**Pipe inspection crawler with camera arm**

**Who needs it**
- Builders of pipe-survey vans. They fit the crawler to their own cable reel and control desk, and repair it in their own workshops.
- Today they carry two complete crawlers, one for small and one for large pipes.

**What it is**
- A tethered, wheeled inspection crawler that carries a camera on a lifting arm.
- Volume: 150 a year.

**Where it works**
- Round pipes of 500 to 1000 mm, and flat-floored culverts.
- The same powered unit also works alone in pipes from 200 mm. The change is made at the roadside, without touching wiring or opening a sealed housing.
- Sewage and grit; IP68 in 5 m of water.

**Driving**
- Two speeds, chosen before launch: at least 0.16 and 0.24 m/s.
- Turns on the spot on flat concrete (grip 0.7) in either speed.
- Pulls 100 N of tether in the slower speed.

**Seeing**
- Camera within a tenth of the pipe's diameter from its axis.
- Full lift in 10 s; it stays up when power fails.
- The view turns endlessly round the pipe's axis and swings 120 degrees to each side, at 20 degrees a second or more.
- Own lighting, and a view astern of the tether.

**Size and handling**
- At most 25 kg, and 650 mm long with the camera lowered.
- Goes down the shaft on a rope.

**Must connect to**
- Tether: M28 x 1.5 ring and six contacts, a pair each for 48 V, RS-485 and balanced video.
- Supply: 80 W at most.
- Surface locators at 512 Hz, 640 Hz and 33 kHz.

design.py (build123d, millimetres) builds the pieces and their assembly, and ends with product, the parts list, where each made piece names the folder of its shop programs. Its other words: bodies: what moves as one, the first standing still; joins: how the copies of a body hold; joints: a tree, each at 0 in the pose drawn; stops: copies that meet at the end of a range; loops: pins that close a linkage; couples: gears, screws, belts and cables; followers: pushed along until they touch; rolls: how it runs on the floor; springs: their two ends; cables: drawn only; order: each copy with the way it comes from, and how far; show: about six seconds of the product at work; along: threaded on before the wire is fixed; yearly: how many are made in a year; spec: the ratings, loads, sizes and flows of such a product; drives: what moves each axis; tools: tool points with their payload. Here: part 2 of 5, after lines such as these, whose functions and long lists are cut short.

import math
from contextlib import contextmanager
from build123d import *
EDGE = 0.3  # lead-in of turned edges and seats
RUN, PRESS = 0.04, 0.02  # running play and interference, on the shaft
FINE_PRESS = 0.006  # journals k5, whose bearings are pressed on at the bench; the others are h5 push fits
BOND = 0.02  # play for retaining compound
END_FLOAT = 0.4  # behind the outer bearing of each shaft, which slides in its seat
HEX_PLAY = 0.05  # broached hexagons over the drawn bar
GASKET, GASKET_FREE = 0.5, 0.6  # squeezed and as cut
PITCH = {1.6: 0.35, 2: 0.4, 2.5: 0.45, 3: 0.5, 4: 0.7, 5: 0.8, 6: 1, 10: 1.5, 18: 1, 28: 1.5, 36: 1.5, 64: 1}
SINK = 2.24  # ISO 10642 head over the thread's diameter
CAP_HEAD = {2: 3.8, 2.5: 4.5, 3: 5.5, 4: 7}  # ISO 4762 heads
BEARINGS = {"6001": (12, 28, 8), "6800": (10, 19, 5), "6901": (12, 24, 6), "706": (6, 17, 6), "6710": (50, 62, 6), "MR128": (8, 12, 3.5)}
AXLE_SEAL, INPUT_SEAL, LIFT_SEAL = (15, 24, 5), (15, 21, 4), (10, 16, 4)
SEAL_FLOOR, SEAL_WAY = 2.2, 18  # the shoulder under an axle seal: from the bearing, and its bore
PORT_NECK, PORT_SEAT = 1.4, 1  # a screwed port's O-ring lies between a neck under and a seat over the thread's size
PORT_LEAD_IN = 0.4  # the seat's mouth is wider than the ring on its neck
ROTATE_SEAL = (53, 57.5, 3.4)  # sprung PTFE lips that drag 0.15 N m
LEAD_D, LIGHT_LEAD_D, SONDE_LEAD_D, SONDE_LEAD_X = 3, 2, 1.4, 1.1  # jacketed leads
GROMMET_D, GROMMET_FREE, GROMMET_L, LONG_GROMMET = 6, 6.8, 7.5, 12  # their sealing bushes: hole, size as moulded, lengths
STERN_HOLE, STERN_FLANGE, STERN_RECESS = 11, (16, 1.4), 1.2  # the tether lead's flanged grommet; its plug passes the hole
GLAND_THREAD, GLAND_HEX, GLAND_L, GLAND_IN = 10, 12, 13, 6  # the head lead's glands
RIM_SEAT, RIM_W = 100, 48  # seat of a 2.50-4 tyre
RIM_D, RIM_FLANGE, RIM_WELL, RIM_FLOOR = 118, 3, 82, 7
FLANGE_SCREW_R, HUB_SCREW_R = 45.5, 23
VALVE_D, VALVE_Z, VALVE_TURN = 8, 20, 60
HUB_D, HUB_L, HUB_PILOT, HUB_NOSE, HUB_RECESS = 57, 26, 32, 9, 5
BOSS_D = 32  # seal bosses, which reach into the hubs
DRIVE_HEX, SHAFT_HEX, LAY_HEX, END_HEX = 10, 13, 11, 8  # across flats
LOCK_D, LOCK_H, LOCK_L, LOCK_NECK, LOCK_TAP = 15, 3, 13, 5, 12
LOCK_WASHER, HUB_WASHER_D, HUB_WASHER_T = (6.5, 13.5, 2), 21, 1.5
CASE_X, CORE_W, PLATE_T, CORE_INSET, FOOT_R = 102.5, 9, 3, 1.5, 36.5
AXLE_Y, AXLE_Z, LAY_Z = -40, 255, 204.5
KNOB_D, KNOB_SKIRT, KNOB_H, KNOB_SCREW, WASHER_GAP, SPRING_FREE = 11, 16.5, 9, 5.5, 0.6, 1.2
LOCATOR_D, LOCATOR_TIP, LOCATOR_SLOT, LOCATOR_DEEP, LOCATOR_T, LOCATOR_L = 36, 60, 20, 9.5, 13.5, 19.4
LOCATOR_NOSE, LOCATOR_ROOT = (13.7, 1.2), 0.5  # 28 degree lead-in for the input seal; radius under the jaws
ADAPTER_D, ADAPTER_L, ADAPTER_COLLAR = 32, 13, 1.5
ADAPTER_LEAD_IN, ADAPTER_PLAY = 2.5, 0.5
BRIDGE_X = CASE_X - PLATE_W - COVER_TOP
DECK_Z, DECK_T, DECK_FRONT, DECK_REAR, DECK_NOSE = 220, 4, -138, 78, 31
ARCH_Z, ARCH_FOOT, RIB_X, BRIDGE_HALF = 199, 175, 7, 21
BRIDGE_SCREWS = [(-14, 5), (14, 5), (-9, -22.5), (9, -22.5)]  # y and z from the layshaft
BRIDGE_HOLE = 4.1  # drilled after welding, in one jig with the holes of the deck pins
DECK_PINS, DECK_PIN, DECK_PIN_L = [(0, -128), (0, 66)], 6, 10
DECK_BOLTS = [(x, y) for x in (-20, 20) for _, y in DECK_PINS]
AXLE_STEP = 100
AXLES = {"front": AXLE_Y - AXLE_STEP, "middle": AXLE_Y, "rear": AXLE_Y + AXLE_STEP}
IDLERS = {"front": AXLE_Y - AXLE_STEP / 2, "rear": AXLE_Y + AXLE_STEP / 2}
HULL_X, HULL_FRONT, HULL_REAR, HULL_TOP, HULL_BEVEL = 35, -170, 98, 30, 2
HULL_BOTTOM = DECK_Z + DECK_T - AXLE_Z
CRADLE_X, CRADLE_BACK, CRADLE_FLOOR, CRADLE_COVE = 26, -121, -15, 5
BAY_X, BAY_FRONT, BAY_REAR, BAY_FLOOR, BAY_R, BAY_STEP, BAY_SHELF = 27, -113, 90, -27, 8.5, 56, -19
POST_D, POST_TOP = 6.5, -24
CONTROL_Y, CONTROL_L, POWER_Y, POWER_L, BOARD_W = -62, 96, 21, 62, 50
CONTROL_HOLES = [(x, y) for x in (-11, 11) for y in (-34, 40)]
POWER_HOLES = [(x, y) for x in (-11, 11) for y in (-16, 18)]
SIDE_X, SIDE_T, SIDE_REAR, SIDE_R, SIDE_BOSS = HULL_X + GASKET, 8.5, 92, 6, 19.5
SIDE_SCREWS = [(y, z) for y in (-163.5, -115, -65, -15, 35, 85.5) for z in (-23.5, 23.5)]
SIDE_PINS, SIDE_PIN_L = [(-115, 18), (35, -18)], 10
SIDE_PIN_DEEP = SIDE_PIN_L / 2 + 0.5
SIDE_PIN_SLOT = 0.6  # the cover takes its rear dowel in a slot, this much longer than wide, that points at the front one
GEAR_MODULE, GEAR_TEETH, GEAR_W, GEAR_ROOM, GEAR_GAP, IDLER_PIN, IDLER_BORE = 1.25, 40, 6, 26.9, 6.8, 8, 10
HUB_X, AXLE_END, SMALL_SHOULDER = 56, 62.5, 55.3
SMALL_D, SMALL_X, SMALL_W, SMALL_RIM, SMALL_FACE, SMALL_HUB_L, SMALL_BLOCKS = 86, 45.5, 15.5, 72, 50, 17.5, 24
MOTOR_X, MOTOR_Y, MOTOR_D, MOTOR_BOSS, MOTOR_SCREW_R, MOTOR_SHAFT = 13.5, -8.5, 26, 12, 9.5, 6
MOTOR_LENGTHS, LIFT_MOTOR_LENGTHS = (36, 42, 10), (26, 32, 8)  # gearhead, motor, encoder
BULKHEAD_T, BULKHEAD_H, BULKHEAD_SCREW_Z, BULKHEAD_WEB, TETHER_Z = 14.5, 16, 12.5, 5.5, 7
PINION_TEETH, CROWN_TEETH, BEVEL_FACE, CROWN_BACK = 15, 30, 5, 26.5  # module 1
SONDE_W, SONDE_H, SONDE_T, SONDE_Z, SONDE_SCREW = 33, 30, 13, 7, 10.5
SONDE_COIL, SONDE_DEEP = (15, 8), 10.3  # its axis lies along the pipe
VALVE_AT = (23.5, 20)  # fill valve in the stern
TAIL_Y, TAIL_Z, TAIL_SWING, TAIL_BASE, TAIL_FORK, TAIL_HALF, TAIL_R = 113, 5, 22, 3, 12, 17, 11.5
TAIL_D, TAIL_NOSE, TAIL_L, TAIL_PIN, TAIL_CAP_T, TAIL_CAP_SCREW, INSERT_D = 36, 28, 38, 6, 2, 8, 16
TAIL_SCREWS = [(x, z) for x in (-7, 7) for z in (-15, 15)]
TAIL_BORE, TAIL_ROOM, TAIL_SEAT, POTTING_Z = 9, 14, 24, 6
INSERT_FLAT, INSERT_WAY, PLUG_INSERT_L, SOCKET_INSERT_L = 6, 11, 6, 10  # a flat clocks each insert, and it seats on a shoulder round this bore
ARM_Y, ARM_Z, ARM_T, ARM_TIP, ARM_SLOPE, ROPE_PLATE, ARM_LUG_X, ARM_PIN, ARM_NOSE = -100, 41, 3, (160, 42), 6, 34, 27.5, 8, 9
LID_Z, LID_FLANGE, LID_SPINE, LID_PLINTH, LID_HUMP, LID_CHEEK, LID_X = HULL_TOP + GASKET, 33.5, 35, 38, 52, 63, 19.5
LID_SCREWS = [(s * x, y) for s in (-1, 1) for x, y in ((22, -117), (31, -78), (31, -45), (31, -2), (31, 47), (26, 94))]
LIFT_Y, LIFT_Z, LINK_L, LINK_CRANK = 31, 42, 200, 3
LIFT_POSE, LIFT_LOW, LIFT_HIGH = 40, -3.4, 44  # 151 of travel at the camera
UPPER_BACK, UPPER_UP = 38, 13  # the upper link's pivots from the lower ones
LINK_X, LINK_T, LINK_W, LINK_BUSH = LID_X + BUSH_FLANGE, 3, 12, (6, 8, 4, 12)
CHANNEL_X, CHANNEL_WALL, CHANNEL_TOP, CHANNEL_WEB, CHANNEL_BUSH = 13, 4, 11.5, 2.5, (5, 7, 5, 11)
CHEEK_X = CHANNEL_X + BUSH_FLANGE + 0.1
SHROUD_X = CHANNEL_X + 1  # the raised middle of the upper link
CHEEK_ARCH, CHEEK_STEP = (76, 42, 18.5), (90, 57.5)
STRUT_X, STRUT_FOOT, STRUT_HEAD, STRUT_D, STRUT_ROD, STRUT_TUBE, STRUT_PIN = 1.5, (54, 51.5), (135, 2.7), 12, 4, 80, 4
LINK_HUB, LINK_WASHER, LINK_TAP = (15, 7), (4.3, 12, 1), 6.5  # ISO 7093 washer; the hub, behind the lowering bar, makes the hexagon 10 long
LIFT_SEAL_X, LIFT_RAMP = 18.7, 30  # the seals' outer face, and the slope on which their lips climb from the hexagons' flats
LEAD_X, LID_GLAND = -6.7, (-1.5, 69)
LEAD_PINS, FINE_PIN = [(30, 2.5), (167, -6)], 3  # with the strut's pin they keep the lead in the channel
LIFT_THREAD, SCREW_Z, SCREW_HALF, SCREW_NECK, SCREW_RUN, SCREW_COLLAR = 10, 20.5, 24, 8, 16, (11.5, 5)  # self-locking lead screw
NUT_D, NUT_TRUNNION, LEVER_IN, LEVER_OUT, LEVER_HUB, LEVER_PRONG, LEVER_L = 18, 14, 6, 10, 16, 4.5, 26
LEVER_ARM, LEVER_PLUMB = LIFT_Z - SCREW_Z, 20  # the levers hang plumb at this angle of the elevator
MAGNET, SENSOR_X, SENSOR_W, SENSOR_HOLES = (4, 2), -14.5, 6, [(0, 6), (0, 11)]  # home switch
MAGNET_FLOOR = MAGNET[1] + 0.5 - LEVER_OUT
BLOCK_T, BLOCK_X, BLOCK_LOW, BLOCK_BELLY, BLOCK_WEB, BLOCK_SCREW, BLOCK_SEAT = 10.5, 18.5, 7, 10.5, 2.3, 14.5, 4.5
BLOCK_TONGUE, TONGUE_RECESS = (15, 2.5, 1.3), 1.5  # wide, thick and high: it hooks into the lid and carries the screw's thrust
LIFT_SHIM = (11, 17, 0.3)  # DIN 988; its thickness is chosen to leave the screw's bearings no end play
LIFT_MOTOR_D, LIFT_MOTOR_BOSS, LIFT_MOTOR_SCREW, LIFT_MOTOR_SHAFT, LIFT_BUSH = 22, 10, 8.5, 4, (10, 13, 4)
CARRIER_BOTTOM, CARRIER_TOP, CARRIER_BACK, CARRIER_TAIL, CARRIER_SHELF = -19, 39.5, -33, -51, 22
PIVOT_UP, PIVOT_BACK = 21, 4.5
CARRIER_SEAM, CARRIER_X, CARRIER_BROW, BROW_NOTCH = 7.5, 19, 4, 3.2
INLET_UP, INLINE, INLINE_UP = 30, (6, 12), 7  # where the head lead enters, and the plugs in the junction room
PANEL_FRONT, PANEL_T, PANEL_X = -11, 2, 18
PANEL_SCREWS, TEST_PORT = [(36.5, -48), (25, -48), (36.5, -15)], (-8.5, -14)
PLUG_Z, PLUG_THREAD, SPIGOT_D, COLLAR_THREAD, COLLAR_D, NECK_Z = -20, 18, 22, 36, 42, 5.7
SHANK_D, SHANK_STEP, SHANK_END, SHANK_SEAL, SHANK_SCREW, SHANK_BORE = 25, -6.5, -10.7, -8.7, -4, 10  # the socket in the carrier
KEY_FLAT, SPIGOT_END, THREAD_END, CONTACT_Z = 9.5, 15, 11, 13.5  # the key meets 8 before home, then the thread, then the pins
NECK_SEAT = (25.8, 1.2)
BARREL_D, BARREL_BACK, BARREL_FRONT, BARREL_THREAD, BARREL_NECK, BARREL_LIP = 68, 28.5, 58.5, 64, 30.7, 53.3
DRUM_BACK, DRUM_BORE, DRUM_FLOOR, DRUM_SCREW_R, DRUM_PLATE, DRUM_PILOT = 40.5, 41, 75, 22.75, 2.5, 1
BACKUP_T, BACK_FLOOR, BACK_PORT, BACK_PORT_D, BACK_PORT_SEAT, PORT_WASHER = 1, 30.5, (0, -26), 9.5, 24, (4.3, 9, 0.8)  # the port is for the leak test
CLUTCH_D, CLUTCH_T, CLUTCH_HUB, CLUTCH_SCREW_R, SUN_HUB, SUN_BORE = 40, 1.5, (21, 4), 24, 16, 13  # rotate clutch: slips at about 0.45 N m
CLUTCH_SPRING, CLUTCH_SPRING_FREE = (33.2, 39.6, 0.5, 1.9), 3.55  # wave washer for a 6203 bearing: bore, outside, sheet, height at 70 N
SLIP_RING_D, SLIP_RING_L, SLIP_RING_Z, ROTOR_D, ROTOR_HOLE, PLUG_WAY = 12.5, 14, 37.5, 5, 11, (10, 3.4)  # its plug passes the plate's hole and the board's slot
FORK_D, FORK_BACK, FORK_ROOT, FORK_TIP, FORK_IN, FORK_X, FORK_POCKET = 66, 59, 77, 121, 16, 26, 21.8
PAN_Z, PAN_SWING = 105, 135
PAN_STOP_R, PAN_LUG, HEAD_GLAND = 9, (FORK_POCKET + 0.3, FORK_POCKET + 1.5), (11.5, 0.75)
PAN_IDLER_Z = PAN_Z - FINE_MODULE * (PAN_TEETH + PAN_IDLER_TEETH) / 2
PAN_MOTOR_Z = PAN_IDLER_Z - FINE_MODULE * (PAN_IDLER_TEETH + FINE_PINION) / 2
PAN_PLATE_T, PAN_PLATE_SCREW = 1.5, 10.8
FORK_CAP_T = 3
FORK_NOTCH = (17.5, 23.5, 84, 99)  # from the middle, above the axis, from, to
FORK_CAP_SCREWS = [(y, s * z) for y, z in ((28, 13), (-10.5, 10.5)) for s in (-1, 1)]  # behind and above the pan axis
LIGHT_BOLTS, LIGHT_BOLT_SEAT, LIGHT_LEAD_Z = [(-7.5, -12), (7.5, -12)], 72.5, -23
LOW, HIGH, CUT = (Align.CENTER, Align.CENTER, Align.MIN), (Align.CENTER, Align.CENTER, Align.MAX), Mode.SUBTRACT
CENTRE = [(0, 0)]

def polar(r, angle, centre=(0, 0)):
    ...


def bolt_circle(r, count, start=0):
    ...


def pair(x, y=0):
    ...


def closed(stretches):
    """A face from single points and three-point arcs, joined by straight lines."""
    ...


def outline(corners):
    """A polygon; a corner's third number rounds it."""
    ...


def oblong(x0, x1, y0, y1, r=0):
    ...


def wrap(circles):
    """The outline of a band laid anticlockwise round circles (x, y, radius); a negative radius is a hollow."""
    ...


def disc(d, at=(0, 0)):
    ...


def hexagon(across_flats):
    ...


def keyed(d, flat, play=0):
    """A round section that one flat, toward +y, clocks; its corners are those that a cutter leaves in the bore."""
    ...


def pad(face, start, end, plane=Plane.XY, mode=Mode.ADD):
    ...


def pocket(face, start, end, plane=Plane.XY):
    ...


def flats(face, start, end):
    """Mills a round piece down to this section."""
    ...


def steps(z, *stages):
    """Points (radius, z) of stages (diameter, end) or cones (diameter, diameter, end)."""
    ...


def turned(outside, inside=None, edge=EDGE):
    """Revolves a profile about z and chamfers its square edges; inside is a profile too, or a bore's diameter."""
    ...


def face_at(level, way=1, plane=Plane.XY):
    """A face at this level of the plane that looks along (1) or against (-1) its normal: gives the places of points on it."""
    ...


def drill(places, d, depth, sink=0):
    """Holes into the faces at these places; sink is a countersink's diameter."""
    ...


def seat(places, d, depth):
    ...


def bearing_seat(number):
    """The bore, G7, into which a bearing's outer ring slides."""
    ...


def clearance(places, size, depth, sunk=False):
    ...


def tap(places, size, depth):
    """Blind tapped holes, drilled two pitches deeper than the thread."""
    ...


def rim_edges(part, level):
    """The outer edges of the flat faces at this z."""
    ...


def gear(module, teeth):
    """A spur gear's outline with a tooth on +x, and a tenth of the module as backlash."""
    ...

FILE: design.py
# ======== carriage: locators, bridge, wheels
def make_locator(stock=0):
    """Hardened; stock is left for grinding the track of the input seal."""
    (nose, lead), land = LOCATOR_NOSE, INPUT_SEAL[0]
    with BuildPart() as locator:
        turned(steps(0, (LOCATOR_D - 3, LOCATOR_D, 3), (LOCATOR_D, LOCATOR_T - 2), (LOCATOR_D, LOCATOR_D - 3, LOCATOR_T),
                     (land + stock, LOCATOR_L - lead * (1 + stock / (land - nose))), (land + stock, nose, LOCATOR_L)))
        pocket(oblong(-LOCATOR_SLOT / 2, LOCATOR_SLOT / 2, -1, LOCATOR_DEEP, LOCATOR_ROOT), -LOCATOR_D, LOCATOR_D, Plane.XZ)
        drill(face_at(LOCATOR_DEEP, -1)(CENTRE), END_HEX, LOCATOR_L, SINK * 5)
        pocket(hexagon(END_HEX + HEX_PLAY), LOCATOR_DEEP, LOCATOR_L)
    return locator.part


def make_axle_adapter():
    half = LOCATOR_SLOT / 2 - ADAPTER_PLAY
    with BuildPart() as adapter:
        turned(steps(0, (ADAPTER_D, ADAPTER_L - ADAPTER_LEAD_IN), (ADAPTER_D, ADAPTER_D - 4 * ADAPTER_LEAD_IN, ADAPTER_L)))
        flats(oblong(-half, half, -ADAPTER_D, ADAPTER_D), ADAPTER_COLLAR, ADAPTER_L)
        drill(face_at(ADAPTER_L)(CENTRE), DRIVE_HEX, ADAPTER_L, SINK * 6)
        pocket(hexagon(DRIVE_HEX + HEX_PLAY), 0, ADAPTER_L)
    return adapter.part


def make_deck():
    half = [(DECK_NOSE, DECK_FRONT, 4), (42, DECK_FRONT + 14, 6), (42, -100, 8), (BRIDGE_X - 0.5, -66, 8),
            (BRIDGE_X - 0.5, BRIDGE_HALF + 1, 2), (42, BRIDGE_HALF + 1, 2), (42, DECK_REAR - 14, 6), (DECK_NOSE, DECK_REAR, 4)]
    with BuildPart() as deck:
        pad(outline(half + [(-x, y, r) for x, y, r in half[::-1]]), 0, DECK_T)
        clearance(face_at(DECK_T)(DECK_BOLTS), 6, DECK_T)
        drill(face_at(DECK_T)(DECK_PINS), DECK_PIN, DECK_T)
    return deck.part


def make_bridge_arch():
    end, lap = BRIDGE_X - PLATE_T, (ARCH_Z + DECK_Z) / 2
    half = [(56, ARCH_Z, 12), (70, ARCH_FOOT, 3), (end, ARCH_FOOT), (end, DECK_Z - 9), (end - 5, DECK_Z)]
    with BuildPart() as arch:
        pad(outline(half + [(-x, *rest) for x, *rest in half[::-1]]), 0, DECK_T)
        for x in (-RIB_X, RIB_X):  # halving joints with the ribs
            pocket(oblong(x - PLATE_T / 2 - 0.1, x + PLATE_T / 2 + 0.1, ARCH_Z, lap), 0, DECK_T)
    return arch.part


def make_deck_rib():
    with BuildPart() as rib:
        pad(outline([(DECK_FRONT + 8, DECK_Z), (DECK_FRONT + 8, DECK_Z - 5, 2), (-25, ARCH_Z, 20), (15, ARCH_Z, 20),
                     (DECK_REAR - 8, DECK_Z - 5, 2), (DECK_REAR - 8, DECK_Z)]), 0, PLATE_T)
        pocket(oblong(-DECK_T / 2 - 0.1, DECK_T / 2 + 0.1, (ARCH_Z + DECK_Z) / 2, DECK_Z), 0, PLATE_T)
    return rib.part


def make_bridge_flange():
    top, foot = DECK_Z - LAY_Z, ARCH_FOOT - LAY_Z
    with BuildPart() as flange:
        pad(outline([(-BRIDGE_HALF, top), (-BRIDGE_HALF, 0, 10), (-15, foot, 5), (15, foot, 5), (BRIDGE_HALF, 0, 10), (BRIDGE_HALF, top)]), 0, PLATE_T)
        drill(face_at(PLATE_T)(BRIDGE_SCREWS), BRIDGE_HOLE, PLATE_T)
    return flange.part


def make_rim():
    top = RIM_W + RIM_FLANGE
    with BuildPart() as rim:
        turned(steps(0, (RIM_SEAT, RIM_W), (RIM_D, top)),
               steps(0, (HUB_PILOT, RIM_FLOOR), (RIM_WELL, top - 1.5), (RIM_WELL, RIM_WELL + 3, top)), 0.5)
        clearance(face_at(RIM_FLOOR)(bolt_circle(HUB_SCREW_R, 3)), 6, RIM_FLOOR)
        tap(face_at(0, -1)(bolt_circle(FLANGE_SCREW_R, 6, 30)), 4, 8.5)
        drill([Rot(0, 0, VALVE_TURN) * Pos(RIM_SEAT / 2, 0, VALVE_Z) * Rot(0, 90, 0)], VALVE_D, 12)
    return rim.part


def make_rim_flange():
    with BuildPart() as flange:
        pad(disc(RIM_D) - disc(HUB_D + 0.3), 0, RIM_FLANGE)
        clearance(face_at(RIM_FLANGE)(bolt_circle(FLANGE_SCREW_R, 6, 30)), 4, RIM_FLANGE)
    return flange.part


def make_wheel_hub():
    top = HUB_L + HUB_NOSE
    with BuildPart() as hub:
        turned(steps(0, (HUB_D, HUB_L), (HUB_PILOT - 0.06, top)), steps(0, (BOSS_D + 2, HUB_RECESS), (0, top - LOCK_WASHER[2]), (LOCK_D + 0.5, top)), 0.5)
        pocket(hexagon(DRIVE_HEX + HEX_PLAY), HUB_RECESS, top)
        tap(face_at(HUB_L)(bolt_circle(HUB_SCREW_R, 3)), 6, 11)
    return hub.part


def make_hub_washer():
    """Spreads the lock's pull from the shaft's narrow shoulder over the aluminium hub."""
    with BuildPart() as washer:
        pad(disc(HUB_WASHER_D) - hexagon(DRIVE_HEX + HEX_PLAY), 0, HUB_WASHER_T)
    return washer.part


def make_wheel_lock():
    with BuildPart() as lock:
        turned(steps(-LOCK_L, (6, -LOCK_NECK), (4.6, 0), (LOCK_D, LOCK_H)))
        flats(wrap([(*p, 4) for p in bolt_circle(3.1, 3, 90)]) & outline([(*p, 3) for p in bolt_circle(10, 3, 90)]), 1, LOCK_H)  # for the three-cornered key
    return lock.part


# ======== tractor
def side_face(side, x):
    return face_at(side * x, side, Plane.YZ)


def end_face(way, y):
    return face_at(-y, -way, Plane.XZ)


def board_posts():
    return [(x, CONTROL_Y + y) for x, y in CONTROL_HOLES] + [(x, POWER_Y + y) for x, y in POWER_HOLES]


BULKHEAD_SCREWS = [(MOTOR_Y - BULKHEAD_WEB / 2, s * BULKHEAD_SCREW_Z) for s in (-1, 1)]


def make_hull():
    _, outside, width = BEARINGS["6901"]
    wall = HULL_X - BAY_X
    with BuildPart() as cradle:  # the head carrier folds into it
        pad(oblong(-CRADLE_X, CRADLE_X, HULL_FRONT - 20, CRADLE_BACK, BAY_R), CRADLE_FLOOR, HULL_TOP)
        fillet(rim_edges(cradle, CRADLE_FLOOR), CRADLE_COVE)
    with BuildPart() as hull:
        pad(oblong(-HULL_X, HULL_X, HULL_FRONT, HULL_REAR), HULL_BOTTOM, HULL_TOP)
        chamfer(hull.edges().filter_by(Axis.X).group_by(Axis.Z)[0], HULL_BEVEL)
        add(cradle.part, mode=CUT)
        pocket(oblong(-BAY_X, BAY_X, BAY_FRONT, BAY_REAR, BAY_R), BAY_SHELF, HULL_TOP)
        pocket(oblong(-BAY_X, BAY_X, BAY_FRONT, BAY_STEP, BAY_R), BAY_FLOOR, BAY_SHELF)
        with Locations(*face_at(BAY_FLOOR)(board_posts())):
            Cylinder(POST_D / 2, POST_TOP - BAY_FLOOR, align=LOW)
        tap(face_at(POST_TOP)(board_posts()), 2.5, 4.2)
        tap(face_at(HULL_TOP)(LID_SCREWS), 3, 5.5)
        tap(face_at(HULL_BOTTOM, -1)(DECK_BOLTS), 6, 7.6)
        drill(face_at(HULL_BOTTOM, -1)(DECK_PINS), DECK_PIN + 0.1, DECK_PIN_L - DECK_T + 1, DECK_PIN + 4)
        for side in (-1, 1):
            flank_face = side_face(side, HULL_X)
            seat(flank_face([(y, 0) for y in AXLES.values()]), bearing_seat("6901"), width)
            drill(flank_face([(AXLES["front"], 0), (AXLES["rear"], 0)]), outside - 6, width + 0.5)
            drill(flank_face([(AXLE_Y, 0)]), outside - 6, wall)
            seat(flank_face([(y, 0) for y in IDLERS.values()]), IDLER_PIN, 5.5)
            tap(flank_face(SIDE_SCREWS), 3, 5.8)
            seat(flank_face([(y, side * z) for y, z in SIDE_PINS]), FINE_PIN - PRESS, SIDE_PIN_DEEP)
            clearance(flank_face(BULKHEAD_SCREWS), 3, wall, sunk=True)
        stern, bow = end_face(1, HULL_REAR), end_face(-1, CRADLE_BACK)
        tap(stern([(x, TAIL_Z + z) for x, z in TAIL_SCREWS]), 3, 5.8)
        seat(stern([(0, TAIL_Z)]), STERN_HOLE, wall)
        drill(stern([VALVE_AT]), 5, 2 * wall)
        tap(bow(pair(SONDE_SCREW, SONDE_Z)), 3, 5.8)
        drill(bow([(0, SONDE_Z)]), GROMMET_D, wall)
    return hull.part


def side_outline():
    return oblong(HULL_FRONT, SIDE_REAR, -HULL_TOP, HULL_TOP, SIDE_R)


def gear_chamber():
    centres = sorted([*AXLES.values(), *IDLERS.values()])
    cusp = math.sqrt((GEAR_ROOM + 4) ** 2 - (AXLE_STEP / 4) ** 2) + 0.05
    lower = [c for y in centres[:-1] for c in ((y, 0, GEAR_ROOM), (y + AXLE_STEP / 4, -cusp, -4))]
    upper = [c for y in centres[:0:-1] for c in ((y, 0, GEAR_ROOM), (y - AXLE_STEP / 4, cusp, -4))]
    return wrap(lower + upper)


def make_side_cover():
    axles, floor = [(y, 0) for y in AXLES.values()], GEAR_GAP - GASKET
    front_pin, rear_pin = SIDE_PINS
    slot_end = Vector(rear_pin) + (Vector(front_pin) - Vector(rear_pin)).normalized() * SIDE_PIN_SLOT / 2
    with BuildPart() as cover:
        pad(side_outline(), 0, SIDE_T)
        chamfer(rim_edges(cover, SIDE_T), 1.5)
        with Locations(*face_at(SIDE_T)(axles)):
            Cylinder(BOSS_D / 2, SIDE_BOSS - SIDE_T, align=LOW)
        pocket(gear_chamber(), 0, floor)
        seat(face_at(floor, -1)(axles), bearing_seat("6901"), BEARINGS["6901"][2] + END_FLOAT)
        seat(face_at(0, -1)([front_pin]), FINE_PIN, SIDE_PIN_DEEP)
        with BuildSketch():
            SlotCenterPoint(rear_pin, slot_end, FINE_PIN + RUN)
        extrude(amount=SIDE_PIN_DEEP, mode=CUT)
        seat(face_at(SIDE_BOSS)(axles), *AXLE_SEAL[1:])
        drill(face_at(SIDE_BOSS)(axles), SEAL_WAY, SIDE_BOSS - SIDE_T)
        clearance(face_at(SIDE_T)(SIDE_SCREWS), 3, SIDE_T, sunk=True)
    return cover.part


def make_side_gasket():
    with BuildPart() as gasket:
        pad(side_outline() - gear_chamber(), 0, GASKET_FREE)
        clearance(face_at(GASKET_FREE)(SIDE_SCREWS), 3, GASKET_FREE)
        drill(face_at(GASKET_FREE)(SIDE_PINS), FINE_PIN, GASKET_FREE)
    return gasket.part


def make_lid_gasket():
    with BuildPart() as gasket:
        pad(oblong(-HULL_X, HULL_X, CRADLE_BACK, HULL_REAR) - oblong(-BAY_X, BAY_X, BAY_FRONT, BAY_REAR, BAY_R), 0, GASKET_FREE)
        clearance(face_at(GASKET_FREE)(LID_SCREWS), 3, GASKET_FREE)
    return gasket.part


def stub_axle(start, shoulder, end):
    """z counts from the tractor's middle."""
    bore = BEARINGS["6901"][0]
    with BuildPart() as axle:
        turned(steps(start, (bore + FINE_PRESS, HULL_X), (SHAFT_HEX + 3, HULL_X + GEAR_GAP), (bore, end)))
        flats(hexagon(SHAFT_HEX), HULL_X, HULL_X + GEAR_GAP)
        flats(hexagon(DRIVE_HEX), shoulder, end)
        if start < CROWN_BACK:
            flats(hexagon(END_HEX), start, CROWN_BACK)
        tap(face_at(end)(CENTRE), 6, LOCK_TAP)
    return axle.part


SMALL_END = SMALL_X + SMALL_HUB_L - LOCK_WASHER[2] - 0.3


def make_end_axle():
    return stub_axle(HULL_X - BEARINGS["6901"][2], SMALL_SHOULDER, SMALL_END)


def make_middle_axle():
    return stub_axle(CROWN_BACK - 7, HUB_X, AXLE_END)


def make_axle_gear():
    with BuildPart() as wheel:
        pad(gear(GEAR_MODULE, GEAR_TEETH), 0, GEAR_W)
        pocket(hexagon(SHAFT_HEX + HEX_PLAY), 0, GEAR_W)
    return wheel.part


def make_idler_gear():
    with BuildPart() as wheel:
        pad(gear(GEAR_MODULE, GEAR_TEETH), 0, GEAR_W)
        seat(face_at(GEAR_W)(CENTRE), IDLER_BORE, GEAR_W)
    return wheel.part


def make_bulkhead():
    """Carries the drive motors, and a bearing for each bevel pinion."""
    front, (bore, _, width), way = face_at(BULKHEAD_T), BEARINGS["6901"], LEAD_D / 2 + 0.2
    screws = [(x + u, v) for x, _ in pair(MOTOR_X) for u, v in bolt_circle(MOTOR_SCREW_R, 4, 45)]
    with BuildPart() as bulkhead:
        pad(oblong(-BAY_X + RUN / 2, BAY_X - RUN / 2, -BULKHEAD_H, BULKHEAD_H, 1), 0, BULKHEAD_T)
        pocket(disc(LIFT_MOTOR_D + 0.6, (0, SCREW_Z)), 0, BULKHEAD_T)
        pocket(wrap([(0, TETHER_Z, way), (0, SCREW_Z, way)]), 0, BULKHEAD_T)  # the tether lead is laid in from above
        seat(front(pair(MOTOR_X)), bearing_seat("6901"), width)
        drill(front(pair(MOTOR_X)), bore + 6, width + 0.5)
        drill(front(pair(MOTOR_X)), MOTOR_BOSS, BULKHEAD_T)
        drill(front(screws), CAP_HEAD[2.5] + 0.3, BULKHEAD_T - BULKHEAD_WEB)
        clearance(front(screws), 2.5, BULKHEAD_T)
        for side in (-1, 1):
            tap(side_face(side, BAY_X)([(s * BULKHEAD_SCREW_Z, BULKHEAD_WEB / 2) for s in (-1, 1)]), 3, 7)
    return bulkhead.part


SMALL_SEAT = steps(0, (SMALL_RIM, 4.5), (SMALL_RIM, SMALL_RIM - 14, 10.5), (SMALL_FACE, SMALL_W))
SMALL_FLOOR = SMALL_SHOULDER + HUB_WASHER_T - SMALL_X


def make_small_hub():
    with BuildPart() as hub:
        turned(SMALL_SEAT + [(18.5, SMALL_W), (18, SMALL_W + 1), (13, SMALL_W + 1.3), (12.5, SMALL_HUB_L)],
               steps(0, (BOSS_D + 2, SMALL_FLOOR), (0, SMALL_HUB_L - LOCK_WASHER[2]), (LOCK_D + 0.5, SMALL_HUB_L)))
        pocket(hexagon(DRIVE_HEX + HEX_PLAY), 0, SMALL_HUB_L)
    return hub.part


def make_small_tyre():
    r = SMALL_D / 2
    with BuildPart() as tyre:
        revolve(Plane.XZ * outline([(r, 0), (r - 0.3, 8, 5), (r - 10, SMALL_W - 0.5, 6), *SMALL_SEAT[::-1]]), Axis.Z)
        groove = Solid.extrude(outline([(r + 1, -2.6), (r + 1, 2.6), (r - 2.5, 1.3, 0.8), (r - 2.5, -1.3, 0.8)]), (0, 0, SMALL_W))
        with PolarLocations(0, SMALL_BLOCKS):
            add(groove, mode=CUT)
    return tyre.part


def make_sonde_block():
    half_w, half_h = SONDE_W / 2, SONDE_H / 2
    with BuildPart() as block:
        pad(oblong(-half_w, half_w, -half_h, half_h, 1), 0, SONDE_T)
        for low, high in ((-half_h, 0), (10, half_h)):
            pocket(oblong(-5, 5, low, high), SONDE_T - 1.5, SONDE_T)
        drill(face_at(0, -1)(CENTRE), SONDE_COIL[0] + 0.1, SONDE_DEEP)
        clearance(face_at(SONDE_T)(pair(SONDE_SCREW)), 3, SONDE_T)
        drill(face_at(SONDE_T)(pair(SONDE_SCREW)), 6.2, 2)
    return block.part


def make_tail_bracket():
    pivot = TAIL_Y - HULL_REAR
    ear = closed([[(TAIL_R, TAIL_BASE)], [(TAIL_R, pivot), (0, pivot + TAIL_R), (-TAIL_R, pivot)], [(-TAIL_R, TAIL_BASE)]])
    with BuildPart() as bracket:
        pad(oblong(-TAIL_HALF, TAIL_HALF, -20, 20, 4), 0, TAIL_BASE)
        for side in (-1, 1):
            pad(ear, side * TAIL_FORK, side * TAIL_HALF, Plane.YZ)
            seat(side_face(side, TAIL_HALF)([(0, pivot)]), TAIL_PIN, TAIL_HALF - TAIL_FORK)
            drill(side_face(side, TAIL_HALF)(pair(TAIL_CAP_SCREW, pivot)), 2.5, TAIL_HALF - TAIL_FORK)
        clearance(face_at(TAIL_BASE)(TAIL_SCREWS), 3, TAIL_BASE, sunk=True)
        drill(face_at(TAIL_BASE)(CENTRE), GROMMET_D, TAIL_BASE, GROMMET_D + 1.5)
        drill(face_at(0, -1)(CENTRE), STERN_FLANGE[0] + 1, STERN_RECESS)  # clamps the grommet's flange
    return bracket.part


def tail_blank():
    with BuildPart() as blank:
        turned(steps(-TAIL_R, (26, TAIL_D, 16), (TAIL_D, 23), (TAIL_D + 2, 27), (25.6, 30), (TAIL_NOSE, TAIL_L)),  # M28 x 1.5 for the tether's ring
               steps(-TAIL_R, (14, -5), (TAIL_BORE, TAIL_ROOM), (INSERT_WAY, TAIL_L)))
    return blank.part


def make_tail_shell():
    """Swings about x; its two heels stop on the bracket."""
    blank, half, heel = tail_blank(), TAIL_FORK - WASHER_GAP, TAIL_Y - HULL_REAR - TAIL_BASE
    with BuildPart() as shell:
        add(blank)
        pocket(keyed(INSERT_D, INSERT_FLAT), TAIL_SEAT, TAIL_L)
        for side in (-1, 1):
            pocket(oblong(-TAIL_D, TAIL_D, -TAIL_R, TAIL_R + 1), side * half, side * TAIL_D, Plane.YZ)
            pocket(Rot(0, 0, side * TAIL_SWING) * oblong(-TAIL_D, TAIL_D, -2 * heel, -heel), -TAIL_D, TAIL_D, Plane.YZ)
            seat(side_face(side, half)(CENTRE), TAIL_PIN, half)
    return shell.part


def make_tail_potting():
    """Poured behind the insert, over its contacts and 10 mm of the lead's jacket."""
    with BuildPart() as resin:
        turned(steps(POTTING_Z, (TAIL_BORE - 2 * BOND, TAIL_ROOM), (INSERT_WAY - 2 * BOND, TAIL_SEAT)), LEAD_D, 0)
    return resin.part


def make_tail_cap():
    with BuildPart() as cap:
        turned(steps(-10, (TAIL_PIN - RUN, 0), (2 * TAIL_R, TAIL_CAP_T), (10, TAIL_CAP_T + 1)))
        clearance(face_at(TAIL_CAP_T)(pair(TAIL_CAP_SCREW)), 2.5, TAIL_CAP_T)
    return cap.part


ROPE_ROOT = polar(ROPE_PLATE, 180 - ARM_SLOPE, ARM_TIP)
ARM_REST = (ARM_Y - HULL_FRONT - SIDE_R, ARM_Z - HULL_TOP + SIDE_R)  # swung right over, it lies on the side covers' front corners
ARM_SWING = round(180 + math.degrees(math.atan2(ARM_REST[1], ARM_REST[0]) - math.asin((ARM_NOSE + SIDE_R) / math.hypot(*ARM_REST))), 1)


def make_lowering_bar():
    """Lies on the side cover, and swings freely into line with the rope."""
    low, top = ARM_Z - ARM_NOSE, ARM_Z + ARM_NOSE
    with BuildPart() as bar:
        pad(outline([(ARM_Y - ARM_NOSE, low, ARM_NOSE), (ARM_Y + 20, low), (-60, HULL_TOP), (-20, HULL_TOP), (10, HULL_TOP + 3),
                     (138, HULL_TOP + 4, 20), (ARM_TIP[0] - 1, ARM_TIP[1] - 2.5),
                     polar(1, 180 - ARM_SLOPE, ARM_TIP), ROPE_ROOT, polar(ARM_T, 90 - ARM_SLOPE, ROPE_ROOT), (110, top, 30), (ARM_Y - ARM_NOSE, top, ARM_NOSE)]), 0, ARM_T)
        drill(face_at(ARM_T)([(ARM_Y, ARM_Z)]), ARM_PIN, ARM_T)
    return bar.part


def make_rope_plate():
    half = SIDE_X + ARM_T
    with BuildPart() as plate:
        pad(outline([(-half, 0), (half, 0), (half, ROPE_PLATE, 2), (-half, ROPE_PLATE, 2)]), 0, ARM_T)
        drill(face_at(ARM_T)([(0, ROPE_PLATE / 2)]), 16, ARM_T)  # rope eye
    return plate.part


def make_arm_buffer():
    half = ARM_T / 2
    with BuildPart() as buffer:
        pad(oblong(-half - 2, half + 2, -15, 2, 1) - oblong(-half, half, -15, 0), 0, 4)
    return buffer.part


def slotted_screw(profile, slot=1.2):
    top = profile[-1][1]
    with BuildPart() as screw:
        turned(profile)
        pocket(oblong(-10, 10, -0.8, 0.8), top - slot, top)
    return screw.part


def make_arm_screw():
    neck = GASKET + ARM_T + 0.5
    return slotted_screw(steps(ARM_LUG_X - HULL_X, (6, -1.5), (4.6, 0), (ARM_PIN - 0.06, neck), (15, neck + 2.5)))


# ======== elevator
UPPER_ROOT = (LIFT_Y + UPPER_BACK, LIFT_Z + UPPER_UP)
LINK_EYE = polar(LINK_L, -LINK_CRANK)
FRONT_BLOCK, REAR_BLOCK = LIFT_Y - SCREW_HALF, LIFT_Y + SCREW_HALF + LIFT_SHIM[2]  # their inner faces
BLOCK_SCREWS = pair(BLOCK_SCREW, FRONT_BLOCK - BLOCK_T / 2) + pair(BLOCK_SCREW, REAR_BLOCK + BLOCK_T / 2)
LIFT_FACE = FRONT_BLOCK - BLOCK_T
LIFT_TAIL = LIFT_FACE - sum(LIFT_MOTOR_LENGTHS)


def nut_y(lift):
    return LIFT_Y - LEVER_ARM * math.tan(math.radians(lift - LEVER_PLUMB))

SENSOR_SCREWS = [(SENSOR_X, nut_y(LIFT_LOW) + y) for _, y in SENSOR_HOLES]


def make_lid():
    (foot_y, foot_z), (arch_y, arch_z, arch_r), (step_y, step_z) = STRUT_FOOT, CHEEK_ARCH, CHEEK_STEP
    well, slot, underside = foot_z - 4.5, 2.25, face_at(LID_Z, -1)
    arch = wrap([(arch_y, arch_z, arch_r), (arch_y - arch_r + 2.5, LID_PLINTH + 2.5, 2.5), (arch_y + arch_r - 2.5, LID_PLINTH + 2.5, 2.5)])
    with BuildPart() as lid:
        pad(oblong(-HULL_X, HULL_X, CRADLE_BACK, HULL_REAR), LID_Z, LID_FLANGE)
        pad(outline([(-110, LID_FLANGE), (HULL_REAR, LID_FLANGE), (HULL_REAR, step_z, 3), (step_y + 2, step_z, 4.2), (step_y - 3, LID_CHEEK, 5), (53, LID_CHEEK, 5),
                     (46, LID_HUMP, 4.5), (16, LID_HUMP, 4), (13, LID_PLINTH + 1, 4.5), (-4, LID_PLINTH + 1, 4), (-10, LID_SPINE, 4.5), (-110, LID_SPINE)]),
            -LID_X, LID_X, Plane.YZ)  # spine, lever housing and the upper link's cheeks
        pocket(oblong(-CHEEK_X, CHEEK_X, LIFT_Y, HULL_REAR), LID_HUMP, LID_CHEEK)
        pocket(oblong(-CHEEK_X, CHEEK_X, foot_y - 7.5, HULL_REAR + 10, 2.2), well, LID_HUMP)
        pocket(oblong(-CHEEK_X, CHEEK_X, foot_y + 6, HULL_REAR + 10, 3.5), LID_PLINTH, LID_HUMP)
        pad(oblong(STRUT_X - 5.5, STRUT_X + 5.5, foot_y - 3.3, foot_y + 4, 1), well, foot_z + 4)  # the strut's fork
        pocket(oblong(STRUT_X - slot, STRUT_X + slot, foot_y - 14, foot_y + 9, 2.1), well, foot_z + 4)
        pocket(oblong(STRUT_X - slot, STRUT_X + slot, 0, foot_y), foot_z - 1.7, LID_HUMP)  # its rod lies here when folded
        pocket(oblong(-7, 7, LIFT_TAIL - 5, LIFT_FACE + 2, 3.2), LID_Z, SCREW_Z + LIFT_MOTOR_D / 2 + 0.5)  # over the lift motor
        pocket(oblong(-LEVER_OUT - 0.5, LEVER_OUT + 0.5, FRONT_BLOCK - BLOCK_TONGUE[1], REAR_BLOCK + BLOCK_TONGUE[1], 2.55),
               LID_Z, LID_Z + TONGUE_RECESS)  # the thrust blocks' tongues bear on its ends
        for side in (-1, 1):
            for half, roof in ((20.5, LID_PLINTH - 1), (15.3, LIFT_Z - 1), (12.3, LIFT_Z + LEVER_HUB / 2 + 0.3)):  # the lever's sweep
                pocket(oblong(side * (LEVER_IN - 0.8), side * (LEVER_OUT + 0.5), LIFT_Y - half, LIFT_Y + half, 2.55), LID_Z, roof)
            pad(outline([(CRADLE_BACK, LID_Z), (ARM_Y + 14, LID_Z), (ARM_Y + 14, LID_FLANGE), (ARM_Y + 8, LID_FLANGE, 3.5), (ARM_Y + 8, ARM_Z + 9, 7),
                         (ARM_Y - 5, ARM_Z + 9, 8), (ARM_Y - 18, LID_FLANGE, 3.5), (CRADLE_BACK, LID_FLANGE)]), side * ARM_LUG_X, side * HULL_X, Plane.YZ)
            drill(side_face(side, HULL_X)([(ARM_Y, ARM_Z)]), 6, HULL_X - ARM_LUG_X)
            pocket(arch, side * (LID_X - 1), side * LID_X, Plane.YZ)
            cheek = side_face(side, LID_X)
            drill(cheek([(LIFT_Y, LIFT_Z)]), LIFT_BUSH[1], LID_X)
            seat(cheek([(LIFT_Y, LIFT_Z)]), LIFT_SEAL[1], LID_X - LIFT_SEAL_X + LIFT_SEAL[2])
            drill(cheek([UPPER_ROOT]), 6, LID_X - CHEEK_X)
            drill(cheek([STRUT_FOOT]), 8, LID_X - PANEL_X)
        drill(side_face(1, LID_X)([STRUT_FOOT]), STRUT_PIN - PRESS, 2 * LID_X)
        clearance(face_at(LID_FLANGE)(LID_SCREWS), 3, LID_FLANGE - LID_Z, sunk=True)
        tap(underside(BLOCK_SCREWS), 3, 5.3)
        tap(underside(SENSOR_SCREWS), 2, 4.2)
        drill(face_at(LID_PLINTH)([LID_GLAND]), GLAND_THREAD, LID_PLINTH - LID_Z)
    return lid.part


LIFT_END = LINK_X + LINK_T + LINK_HUB[1]


def shaft_blank(stock=0):
    journal = LIFT_BUSH[0] - RUN + stock
    with BuildPart() as blank:
        turned(steps(-LIFT_END, (journal, -LEVER_OUT), (LAY_HEX + 3, LEVER_OUT), (journal, LIFT_END)))
        flats(hexagon(LAY_HEX), -LEVER_OUT, LEVER_OUT)
    return blank.part


def make_lift_shaft(stock=0):
    """Hardened and tempered; stock is left for grinding the journals."""
    blank = shaft_blank(stock)
    with BuildPart() as waste:
        pad(disc(2 * LAY_HEX), LINK_X - 3, LINK_X)
        extrude(Pos(0, 0, LINK_X - 3) * hexagon(END_HEX + 6 * math.tan(math.radians(LIFT_RAMP))), 3, taper=LIFT_RAMP, mode=CUT)
        pad(disc(2 * LAY_HEX) - hexagon(END_HEX), LINK_X, LIFT_END)
    with BuildPart() as shaft:
        add(blank)
        for side in (-1, 1):
            add(face_at(0, side)(CENTRE)[0] * waste.part, mode=CUT)
            tap(face_at(side * LIFT_END, side)(CENTRE), 4, LINK_TAP)
    return shaft.part


LEVER_TURN = 90 + LEVER_PLUMB + LINK_CRANK  # from the shaft's hexagon to the levers' slots


def lever_blank():
    slot, tip = NUT_TRUNNION / 2 + RUN / 2, 1.5
    half = [(LEVER_L - tip, slot + tip + 1, tip), (LEVER_ARM - 4, slot + LEVER_PRONG - 6, 6)]
    with BuildPart() as lever:
        with BuildSketch(Rot(0, 0, LEVER_TURN)):
            add(wrap([*half, (0, 0, LEVER_HUB / 2), *[(x, -y, r) for x, y, r in half[::-1]]]))
            add(wrap([(LEVER_ARM - 0.3, 0, slot), (2 * LEVER_L, 0, slot)]), mode=CUT)
            Circle(LAY_HEX / 2, mode=CUT)
        extrude(amount=LEVER_OUT - LEVER_IN)
    return lever.part


def make_lift_lever():
    blank = lever_blank()
    with BuildPart() as lever:
        add(blank)
        pocket(hexagon(LAY_HEX + HEX_PLAY), 0, LEVER_OUT)
    return lever.part


def nut_blank():
    cheek = LEVER_IN - 0.05
    with BuildPart() as blank:
        turned(steps(-LEVER_OUT, (NUT_TRUNNION - RUN, -cheek), (NUT_D, cheek), (NUT_TRUNNION - RUN, LEVER_OUT)),
               steps(-LEVER_OUT, (MAGNET[0] + 0.1, MAGNET_FLOOR), (0, LEVER_OUT)))
    return blank.part


def make_lift_nut():
    """Its trunnions run in the levers' slots, and its cheeks between them keep it from turning."""
    blank = nut_blank()
    with BuildPart() as nut:
        add(blank)
        drill(side_face(1, NUT_D / 2)(CENTRE), LIFT_THREAD, NUT_D)
    return nut.part


SCREW_GRIP = SCREW_COLLAR[1] / 2 - SCREW_HALF  # where a set screw bears on the flat of the motor shaft


def screw_blank():
    bore, _, width = BEARINGS["706"]
    end, (collar, collar_l) = SCREW_HALF + width, SCREW_COLLAR
    with BuildPart() as blank:
        turned(steps(-end, (bore, -SCREW_HALF), (SCREW_NECK, 0.5 - SCREW_HALF), (collar, collar_l - SCREW_HALF), (SCREW_NECK, -SCREW_RUN),
                     (LIFT_THREAD, SCREW_RUN), (SCREW_NECK, SCREW_HALF), (bore, end)), steps(-end, (LIFT_MOTOR_SHAFT, SCREW_GRIP + 4), (0, end)))
    return blank.part


def make_lift_screw():
    blank = screw_blank()
    with BuildPart() as spindle:
        add(blank)
        drill(end_face(1, SCREW_COLLAR[0] / 2)([(0, SCREW_GRIP)]), 3, SCREW_COLLAR[0] / 2)
    return spindle.part


def make_thrust_block():
    top, face, (_, outside, width) = LID_Z - SCREW_Z, face_at(BLOCK_T), BEARINGS["706"]
    blend = math.sqrt((BLOCK_BELLY + 3.3) ** 2 - (BLOCK_LOW + 3.2) ** 2)
    half = [(blend, -BLOCK_LOW - 3.2, -3.2), (BLOCK_X - 0.5, 0.5 - BLOCK_LOW, 0.5), (BLOCK_X - 0.5, top - 0.5, 0.5)]
    wide, thick, high = BLOCK_TONGUE
    with BuildPart() as block:
        pad(wrap([(0, 0, BLOCK_BELLY), *half, *[(-x, y, r) for x, y, r in half[::-1]]]), 0, BLOCK_T)
        pad(oblong(-wide / 2, wide / 2, top, top + high), BLOCK_T - thick, BLOCK_T)
        drill(face(CENTRE), LIFT_MOTOR_BOSS, BLOCK_T)
        drill(face(CENTRE), outside - 5, width + 0.5)
        seat(face(CENTRE), bearing_seat("706"), width)
        drill(face(pair(LIFT_MOTOR_SCREW)), CAP_HEAD[2] + 0.2, BLOCK_T - BLOCK_WEB)
        clearance(face(pair(LIFT_MOTOR_SCREW)), 2, BLOCK_T)
        underside = end_face(-1, -BLOCK_LOW)(pair(BLOCK_SCREW, BLOCK_T / 2))
        clearance(underside, 3, BLOCK_LOW + top)
        drill(underside, 6, BLOCK_LOW + BLOCK_SEAT)
    return block.part


def make_lower_link():
    half = LINK_W / 2
    with BuildPart() as link:
        pad(wrap([(0, 0, 8), (22, -half - 20, -20), (178, -half - 8, -8), (*LINK_EYE, 7), (184, 0, half), (22, half + 20, -20)]), 0, LINK_T)
        pocket(hexagon(END_HEX + HEX_PLAY), 0, LINK_T)
        drill(face_at(LINK_T)([LINK_EYE]), LINK_BUSH[1], LINK_T)
    return link.part


def make_link_hub():
    d, length = LINK_HUB
    with BuildPart() as hub:
        turned(steps(0, (d, length - 1), (d, d - 2, length)), edge=0)
        pocket(hexagon(END_HEX + HEX_PLAY), 0, length)
    return hub.part


def make_upper_link():
    inner, side = CHANNEL_X - CHANNEL_WALL, face_at(SHROUD_X)
    ends = [outline([(-10, -20), (29, -20), (29, -3), (16, 8, 1.6), (33, 8, 1.6), (33, 20), (-10, 20)]), oblong(171, LINK_L + 10, -20, 20)]
    with BuildPart() as link:
        pad(wrap([(0, 0, 6), (14, -6, -5), (56, -6, -5), (66, 0, 5), (156, -10, -5), (172, LINK_EYE[1], 6), (*LINK_EYE, 6), (178, 0.5, -5),
                  (161, CHANNEL_TOP - 3, 3), (8, CHANNEL_TOP - 6, 6)]), -SHROUD_X, SHROUD_X)
        for way in (-1, 1):
            for end in ends:
                pocket(end, way * CHANNEL_X, way * SHROUD_X)
        pocket(oblong(-10, LINK_L + 10, -20, CHANNEL_TOP - CHANNEL_WEB), -inner, inner)  # for the strut and the camera lead
        drill(side([(0, 0), LINK_EYE]), CHANNEL_BUSH[1], 2 * SHROUD_X)
        drill(side([STRUT_HEAD]), STRUT_PIN - PRESS, 2 * SHROUD_X)
        drill(side(LEAD_PINS), FINE_PIN - PRESS, 2 * SHROUD_X)
    return link.part


def make_pivot_screw():
    neck = LINK_BUSH[2] + 0.1
    return slotted_screw(steps(-8, (4, -1.2), (3, 0), (LINK_BUSH[0] - RUN, neck), (10, neck + 1.9)), 1)


def make_pivot_stud():
    return slotted_screw(steps(-CHANNEL_BUSH[2], (CHANNEL_BUSH[0] - RUN, 0), (6, PANEL_X - CHEEK_X)))


def panel_outline(play=0):
    return outline([(CARRIER_SHELF, CARRIER_TAIL), (CARRIER_TOP, CARRIER_TAIL), (CARRIER_TOP, PANEL_FRONT - play), (CARRIER_SHELF, PANEL_FRONT - play, 3.5)])


def make_carrier():
    upper, brow = (PIVOT_UP + UPPER_UP, -PIVOT_BACK - UPPER_BACK), CARRIER_TOP - CARRIER_BROW
    top, underside = end_face(1, CARRIER_TOP), end_face(-1, CARRIER_BOTTOM)
    with BuildPart() as carrier:
        pad(oblong(-LID_X, LID_X, CARRIER_BOTTOM, CARRIER_TOP, 1.5), CARRIER_BACK, 0)
        pocket(oblong(brow, CARRIER_TOP, -CARRIER_BROW, 0) - disc(2 * CARRIER_BROW, (brow, -CARRIER_BROW)), -LID_X, LID_X, Plane.YZ)  # rounded brow and its notch
        pocket(wrap([(0, y, BROW_NOTCH / 2) for y in (brow + 1, CARRIER_TOP + 1)]), -CARRIER_BROW, 0)
        for side in (-1, 1):
            pad(oblong(CARRIER_SHELF, CARRIER_TOP, CARRIER_TAIL, CARRIER_BACK), side * CHEEK_X, side * PANEL_X, Plane.YZ)
            pocket(panel_outline(), side * PANEL_X, side * LID_X, Plane.YZ)
            pocket(oblong(CARRIER_BOTTOM, CARRIER_SEAM, CARRIER_BACK, 0), side * CARRIER_X, side * LID_X, Plane.YZ)
            clearance(side_face(side, CARRIER_X)([(0, SHANK_SCREW)]), 3, CARRIER_X, sunk=True)  # hold and clock the socket
            tap(side_face(side, LID_X)([(PIVOT_UP, -PIVOT_BACK)]), 4, 9.5)
            recess = side_face(side, PANEL_X)
            drill(recess([upper]), 6, PANEL_X - CHEEK_X)
            drill(recess(PANEL_SCREWS[:2]), 2, PANEL_X - CHEEK_X)
            tap(recess(PANEL_SCREWS[2:]), 2, 4)
        for d, depth in ((14, 54.5), (PLUG_THREAD - 1, 43), (PLUG_THREAD, 7.5)):  # junction room
            drill(underside([(0, PLUG_Z)]), d, depth)
        drill(underside([(0, PLUG_Z)]), PLUG_THREAD + PORT_SEAT, 2, PLUG_THREAD + PORT_SEAT + 2 * PORT_LEAD_IN)
        drill(face_at(0)(CENTRE), INSERT_D, -PLUG_Z)
        seat(face_at(0)(CENTRE), SHANK_D, -SHANK_STEP + 0.1)
        seat(face_at(SHANK_STEP - 0.1)(CENTRE), SPIGOT_D, SHANK_STEP - SHANK_END + 0.1)
        drill(top([(0, LIGHT_LEAD_Z)]), GROMMET_D, 5)
        tap(top(LIGHT_BOLTS), 4, 8.5)
        drill(face_at(CARRIER_BACK, -1)([(0, INLET_UP)]), GLAND_THREAD, PLUG_Z - CARRIER_BACK - 4)
        drill(side_face(1, CARRIER_X)([TEST_PORT]), 4 - PITCH[4], CARRIER_X)  # pressure test port
        drill(side_face(1, CARRIER_X)([TEST_PORT]), 4, 7)
    return carrier.part


def make_left_panel():
    with BuildPart() as panel:
        pad(panel_outline(0.2), 0, PANEL_T)
        clearance(face_at(PANEL_T)(PANEL_SCREWS), 2, PANEL_T, sunk=True)
    return panel.part


def make_right_panel():
    with BuildPart() as panel:
        add(make_left_panel())
        mirror(about=Plane.XY.offset(PANEL_T / 2), mode=Mode.REPLACE)
    return panel.part


def make_carrier_plug():
    with BuildPart() as plug:
        turned(steps(-6, (PLUG_THREAD, -2), (PLUG_THREAD - PORT_NECK, 0), (24, 3), (24, 22, 4)))
        drill(face_at(4)(pair(6.5)), 3.2, 2.5)  # for a pin spanner
    return plug.part


def socket_blank():
    land = SPIGOT_D - 0.1
    with BuildPart() as blank:
        turned(steps(SHANK_END, (land, SHANK_SEAL - 1), (SPIGOT_D - 2.4, SHANK_SEAL + 1), (land, SHANK_STEP), (SHANK_D - RUN, 0), (28, 3.2), (34, NECK_Z), (land, SPIGOT_END)),
               steps(SHANK_END, (SHANK_BORE + 2, SHANK_BORE, SHANK_END + 1), (SHANK_BORE, CONTACT_Z - 14), (INSERT_WAY, SPIGOT_END)))
    return blank.part


def make_camera_socket():
    blank = socket_blank()
    with BuildPart() as socket:
        add(blank)
        pocket(oblong(-8, 8, 8, SPIGOT_D) - keyed(SPIGOT_D, KEY_FLAT, 0.045), NECK_Z + NECK_SEAT[1] - 0.1, SPIGOT_END)  # takes the torque of the rotate drive
        pocket(keyed(INSERT_D, INSERT_FLAT), CONTACT_Z - SOCKET_INSERT_L, SPIGOT_END)
        for side in (-1, 1):
            tap(side_face(side, SHANK_D / 2)([(0, SHANK_SCREW)]), 3, 4.5)
    return socket.part


def make_locking_collar():
    with BuildPart() as collar:
        turned(steps(0.7, (COLLAR_D - 3, COLLAR_D, 4), (COLLAR_D, 15.5)), steps(0.7, (28.2, 3.2), (COLLAR_THREAD + 0.4, 6.5), (COLLAR_THREAD, THREAD_END), (COLLAR_THREAD + 0.4, 15.5)))
        with PolarLocations(COLLAR_D / 2 + 2.7, 12, 15):  # finger flutes
            Cylinder(3.5, 16, align=LOW, mode=CUT)
    return collar.part


# ======== camera
DRUM_FRONT = DRUM_BACK + 2 * BEARINGS["6710"][2]
SEAL_FRONT = DRUM_FRONT + BACKUP_T + ROTATE_SEAL[2] + 0.2
CLUTCH_Z = BACK_FLOOR - CLUTCH_SPRING[3] - CLUTCH_T
CLUTCH_SCREWS = bolt_circle(CLUTCH_SCREW_R, 3, 90)


def back_blank():
    with BuildPart() as blank:
        turned(steps(NECK_Z, (COLLAR_THREAD, 13.5), (COLLAR_THREAD - 2.2, 16.5), (44, BARREL_D - 4, 24.5), (BARREL_D - 4, BARREL_D, 27), (BARREL_D, BARREL_BACK),
                     (BARREL_THREAD - PORT_NECK, BARREL_NECK), (BARREL_THREAD, 36), (61.8, DRUM_BACK)),
               steps(NECK_Z, (NECK_SEAT[0], NECK_Z + NECK_SEAT[1]), (INSERT_WAY, SLIP_RING_Z - SLIP_RING_L), (SLIP_RING_D + 0.1, CLUTCH_Z - 0.3),
                     (CLUTCH_SPRING[0], CLUTCH_Z), (CLUTCH_D, BACK_FLOOR), (58.5, DRUM_BACK)))
    return blank.part


def make_camera_back():
    blank, port = back_blank(), face_at(BACK_PORT_SEAT, -1)([BACK_PORT])
    with BuildPart() as back:
        add(blank)
        pocket(keyed(SPIGOT_D, KEY_FLAT), NECK_Z, SPIGOT_END + 0.3)
        pocket(keyed(INSERT_D, INSERT_FLAT), NECK_Z, CONTACT_Z + PLUG_INSERT_L)
        tap(face_at(BACK_FLOOR)(CLUTCH_SCREWS), 2.5, 4.5)
        pocket(disc(BACK_PORT_D, BACK_PORT), NECK_Z, BACK_PORT_SEAT)
        drill(port, 4, BACK_FLOOR - BACK_PORT_SEAT)
    return back.part


def make_camera_barrel():
    with BuildPart() as barrel:
        turned(steps(BARREL_BACK, (BARREL_D, BARREL_FRONT - 1), (BARREL_D, FORK_D, BARREL_FRONT)),
               steps(BARREL_BACK, (BARREL_THREAD + 0.2, BARREL_NECK), (BARREL_THREAD, 37), (BARREL_THREAD + 0.4, DRUM_BACK - 1), (bearing_seat("6710"), DRUM_FRONT + BACKUP_T),
                     (ROTATE_SEAL[1], SEAL_FRONT), (BARREL_LIP, BARREL_FRONT)))
    return barrel.part


def make_backup_ring():
    """The wall behind the rotate seal's heel, clamped by the bearings' outer rings and relieved over the inner ones."""
    front = DRUM_FRONT + BACKUP_T
    with BuildPart() as ring:
        turned(steps(DRUM_FRONT, (BEARINGS["6710"][1] - RUN, front)), steps(DRUM_FRONT, (58, DRUM_FRONT + 0.25), (BARREL_LIP, front)), 0)
    return ring.part


def fork_blank():
    drum = BEARINGS["6710"][0] + FINE_PRESS
    outside = steps(DRUM_BACK, (drum - 2 * EDGE, drum, DRUM_BACK + EDGE), (drum, FORK_BACK), (FORK_D - 1, FORK_D, FORK_BACK + 0.5))
    with BuildPart() as blank:
        revolve(Plane.XZ * closed([*[[p] for p in outside], [(FORK_D / 2, 82), (31.9, 103), (29.3, FORK_TIP)], [(0, FORK_TIP)], [(0, DRUM_FLOOR)],
                                   [(DRUM_BORE / 2, DRUM_FLOOR)], [(DRUM_BORE / 2, DRUM_BACK)]]), Axis.Z)
    return blank.part


def make_seal_sleeve(stock=0):
    """The hardened and ground track of the rotate seal; stock is left for grinding."""
    land = ROTATE_SEAL[0] + stock
    with BuildPart() as sleeve:
        turned(steps(DRUM_FRONT, (ROTATE_SEAL[0] - 0.8, land, DRUM_FRONT + BACKUP_T * (1 + stock / 0.8)), (land, FORK_BACK)), BEARINGS["6710"][0] + 2 * BOND - stock, 0)
    return sleeve.part


def arm_room():
    """The corners (up, ahead, radius) of the hollow in each arm of the fork"""
    half = [(14.2, PAN_MOTOR_Z - 5.7, 2.2), (14.2, PAN_MOTOR_Z + 5.7, 2.2), (8, PAN_MOTOR_Z + 5.7, 0.5), (12, PAN_IDLER_Z - 2, 4), (12.3, PAN_Z + 5.1, 8), (5.1, PAN_Z + 12.3, 8)]
    return half + [(-y, z, r) for y, z, r in half[::-1]]


def make_camera_fork():
    bore, _, width = BEARINGS["MR128"]
    blank = fork_blank()
    with BuildPart() as fork:
        add(blank)
        pocket(oblong(-FORK_IN, FORK_IN, -FORK_D, FORK_D), FORK_ROOT, FORK_TIP)
        for side in (-1, 1):
            pocket(oblong(-FORK_D, FORK_D, FORK_BACK, FORK_TIP), side * FORK_X, side * FORK_D, Plane.YZ)
            pocket(outline([(side * 11, FORK_TIP), (side * 35, FORK_TIP), (side * 35, FORK_TIP - 28)]), -FORK_D, FORK_D, Plane.YZ)  # the arms' noses
            pocket(outline(arm_room()), side * FORK_POCKET, side * FORK_X, Plane.YZ)  # gears on the left, wires on the right
            pocket(oblong(-7.5, 7.5, PAN_MOTOR_Z - 5.7, PAN_MOTOR_Z + 5.7, 2.2), side * FORK_IN, side * FORK_POCKET, Plane.YZ)
            floor = side_face(side, FORK_POCKET)
            seat(floor([(0, PAN_Z)]), bearing_seat("MR128"), width)
            drill(floor([(0, PAN_Z)]), bore + 1.6, width + 1.3)
            drill(floor([(0, PAN_Z)]), bore + 0.2, FORK_POCKET - FORK_IN)
            tap(side_face(side, FORK_X)([(up, PAN_Z - back) for back, up in FORK_CAP_SCREWS]), 2, 4)
        pocket(oblong(FORK_NOTCH[1], FORK_D, *FORK_NOTCH[2:], 2.2), FORK_NOTCH[0], FORK_X, Plane.YZ)  # recess on top of the left arm
        pocket(oblong(-14.2, 14.2, PAN_MOTOR_Z - 5.7, PAN_MOTOR_Z + 5.7, 2.2), FORK_POCKET - PAN_PLATE_T, FORK_POCKET, Plane.YZ)
        drill(side_face(1, FORK_POCKET - PAN_PLATE_T)(pair(PAN_PLATE_SCREW, PAN_MOTOR_Z)), 2, 5)
        drill(side_face(1, FORK_POCKET)([(0, PAN_IDLER_Z)]), FINE_PIN, 4)
        drill(side_face(-1, FORK_POCKET)([(0, PAN_Z - PAN_STOP_R)]), FINE_PIN, 4.5)
        tap(face_at(DRUM_BACK, -1)(bolt_circle(DRUM_SCREW_R, 4, 45)), 2, 4.5)
    return fork.part


def fork_cap_outline():
    back, nose = PAN_Z - FORK_BACK - 1, PAN_Z - FORK_TIP
    half = [(back, 14.5, 2), (back - 5, 18, 4), (nose + 5, 15.5, 4), (nose, 10, 4)]
    return outline(half + [(x, -y, r) for x, y, r in half[::-1]])


def make_fork_gasket():
    with BuildPart() as gasket:
        pad(fork_cap_outline() - outline([(PAN_Z - z, y, r) for y, z, r in arm_room()]), 0, GASKET_FREE)
        clearance(face_at(GASKET_FREE)(FORK_CAP_SCREWS), 2, GASKET_FREE)
    return gasket.part


def make_fork_cap():
    with BuildPart() as cap:
        pad(fork_cap_outline(), 0, FORK_CAP_T)
        chamfer(rim_edges(cap, FORK_CAP_T), 1)
        drill(face_at(FORK_CAP_T)(FORK_CAP_SCREWS), 4.2, 2)
        clearance(face_at(FORK_CAP_T)(FORK_CAP_SCREWS), 2, FORK_CAP_T)
    return cap.part
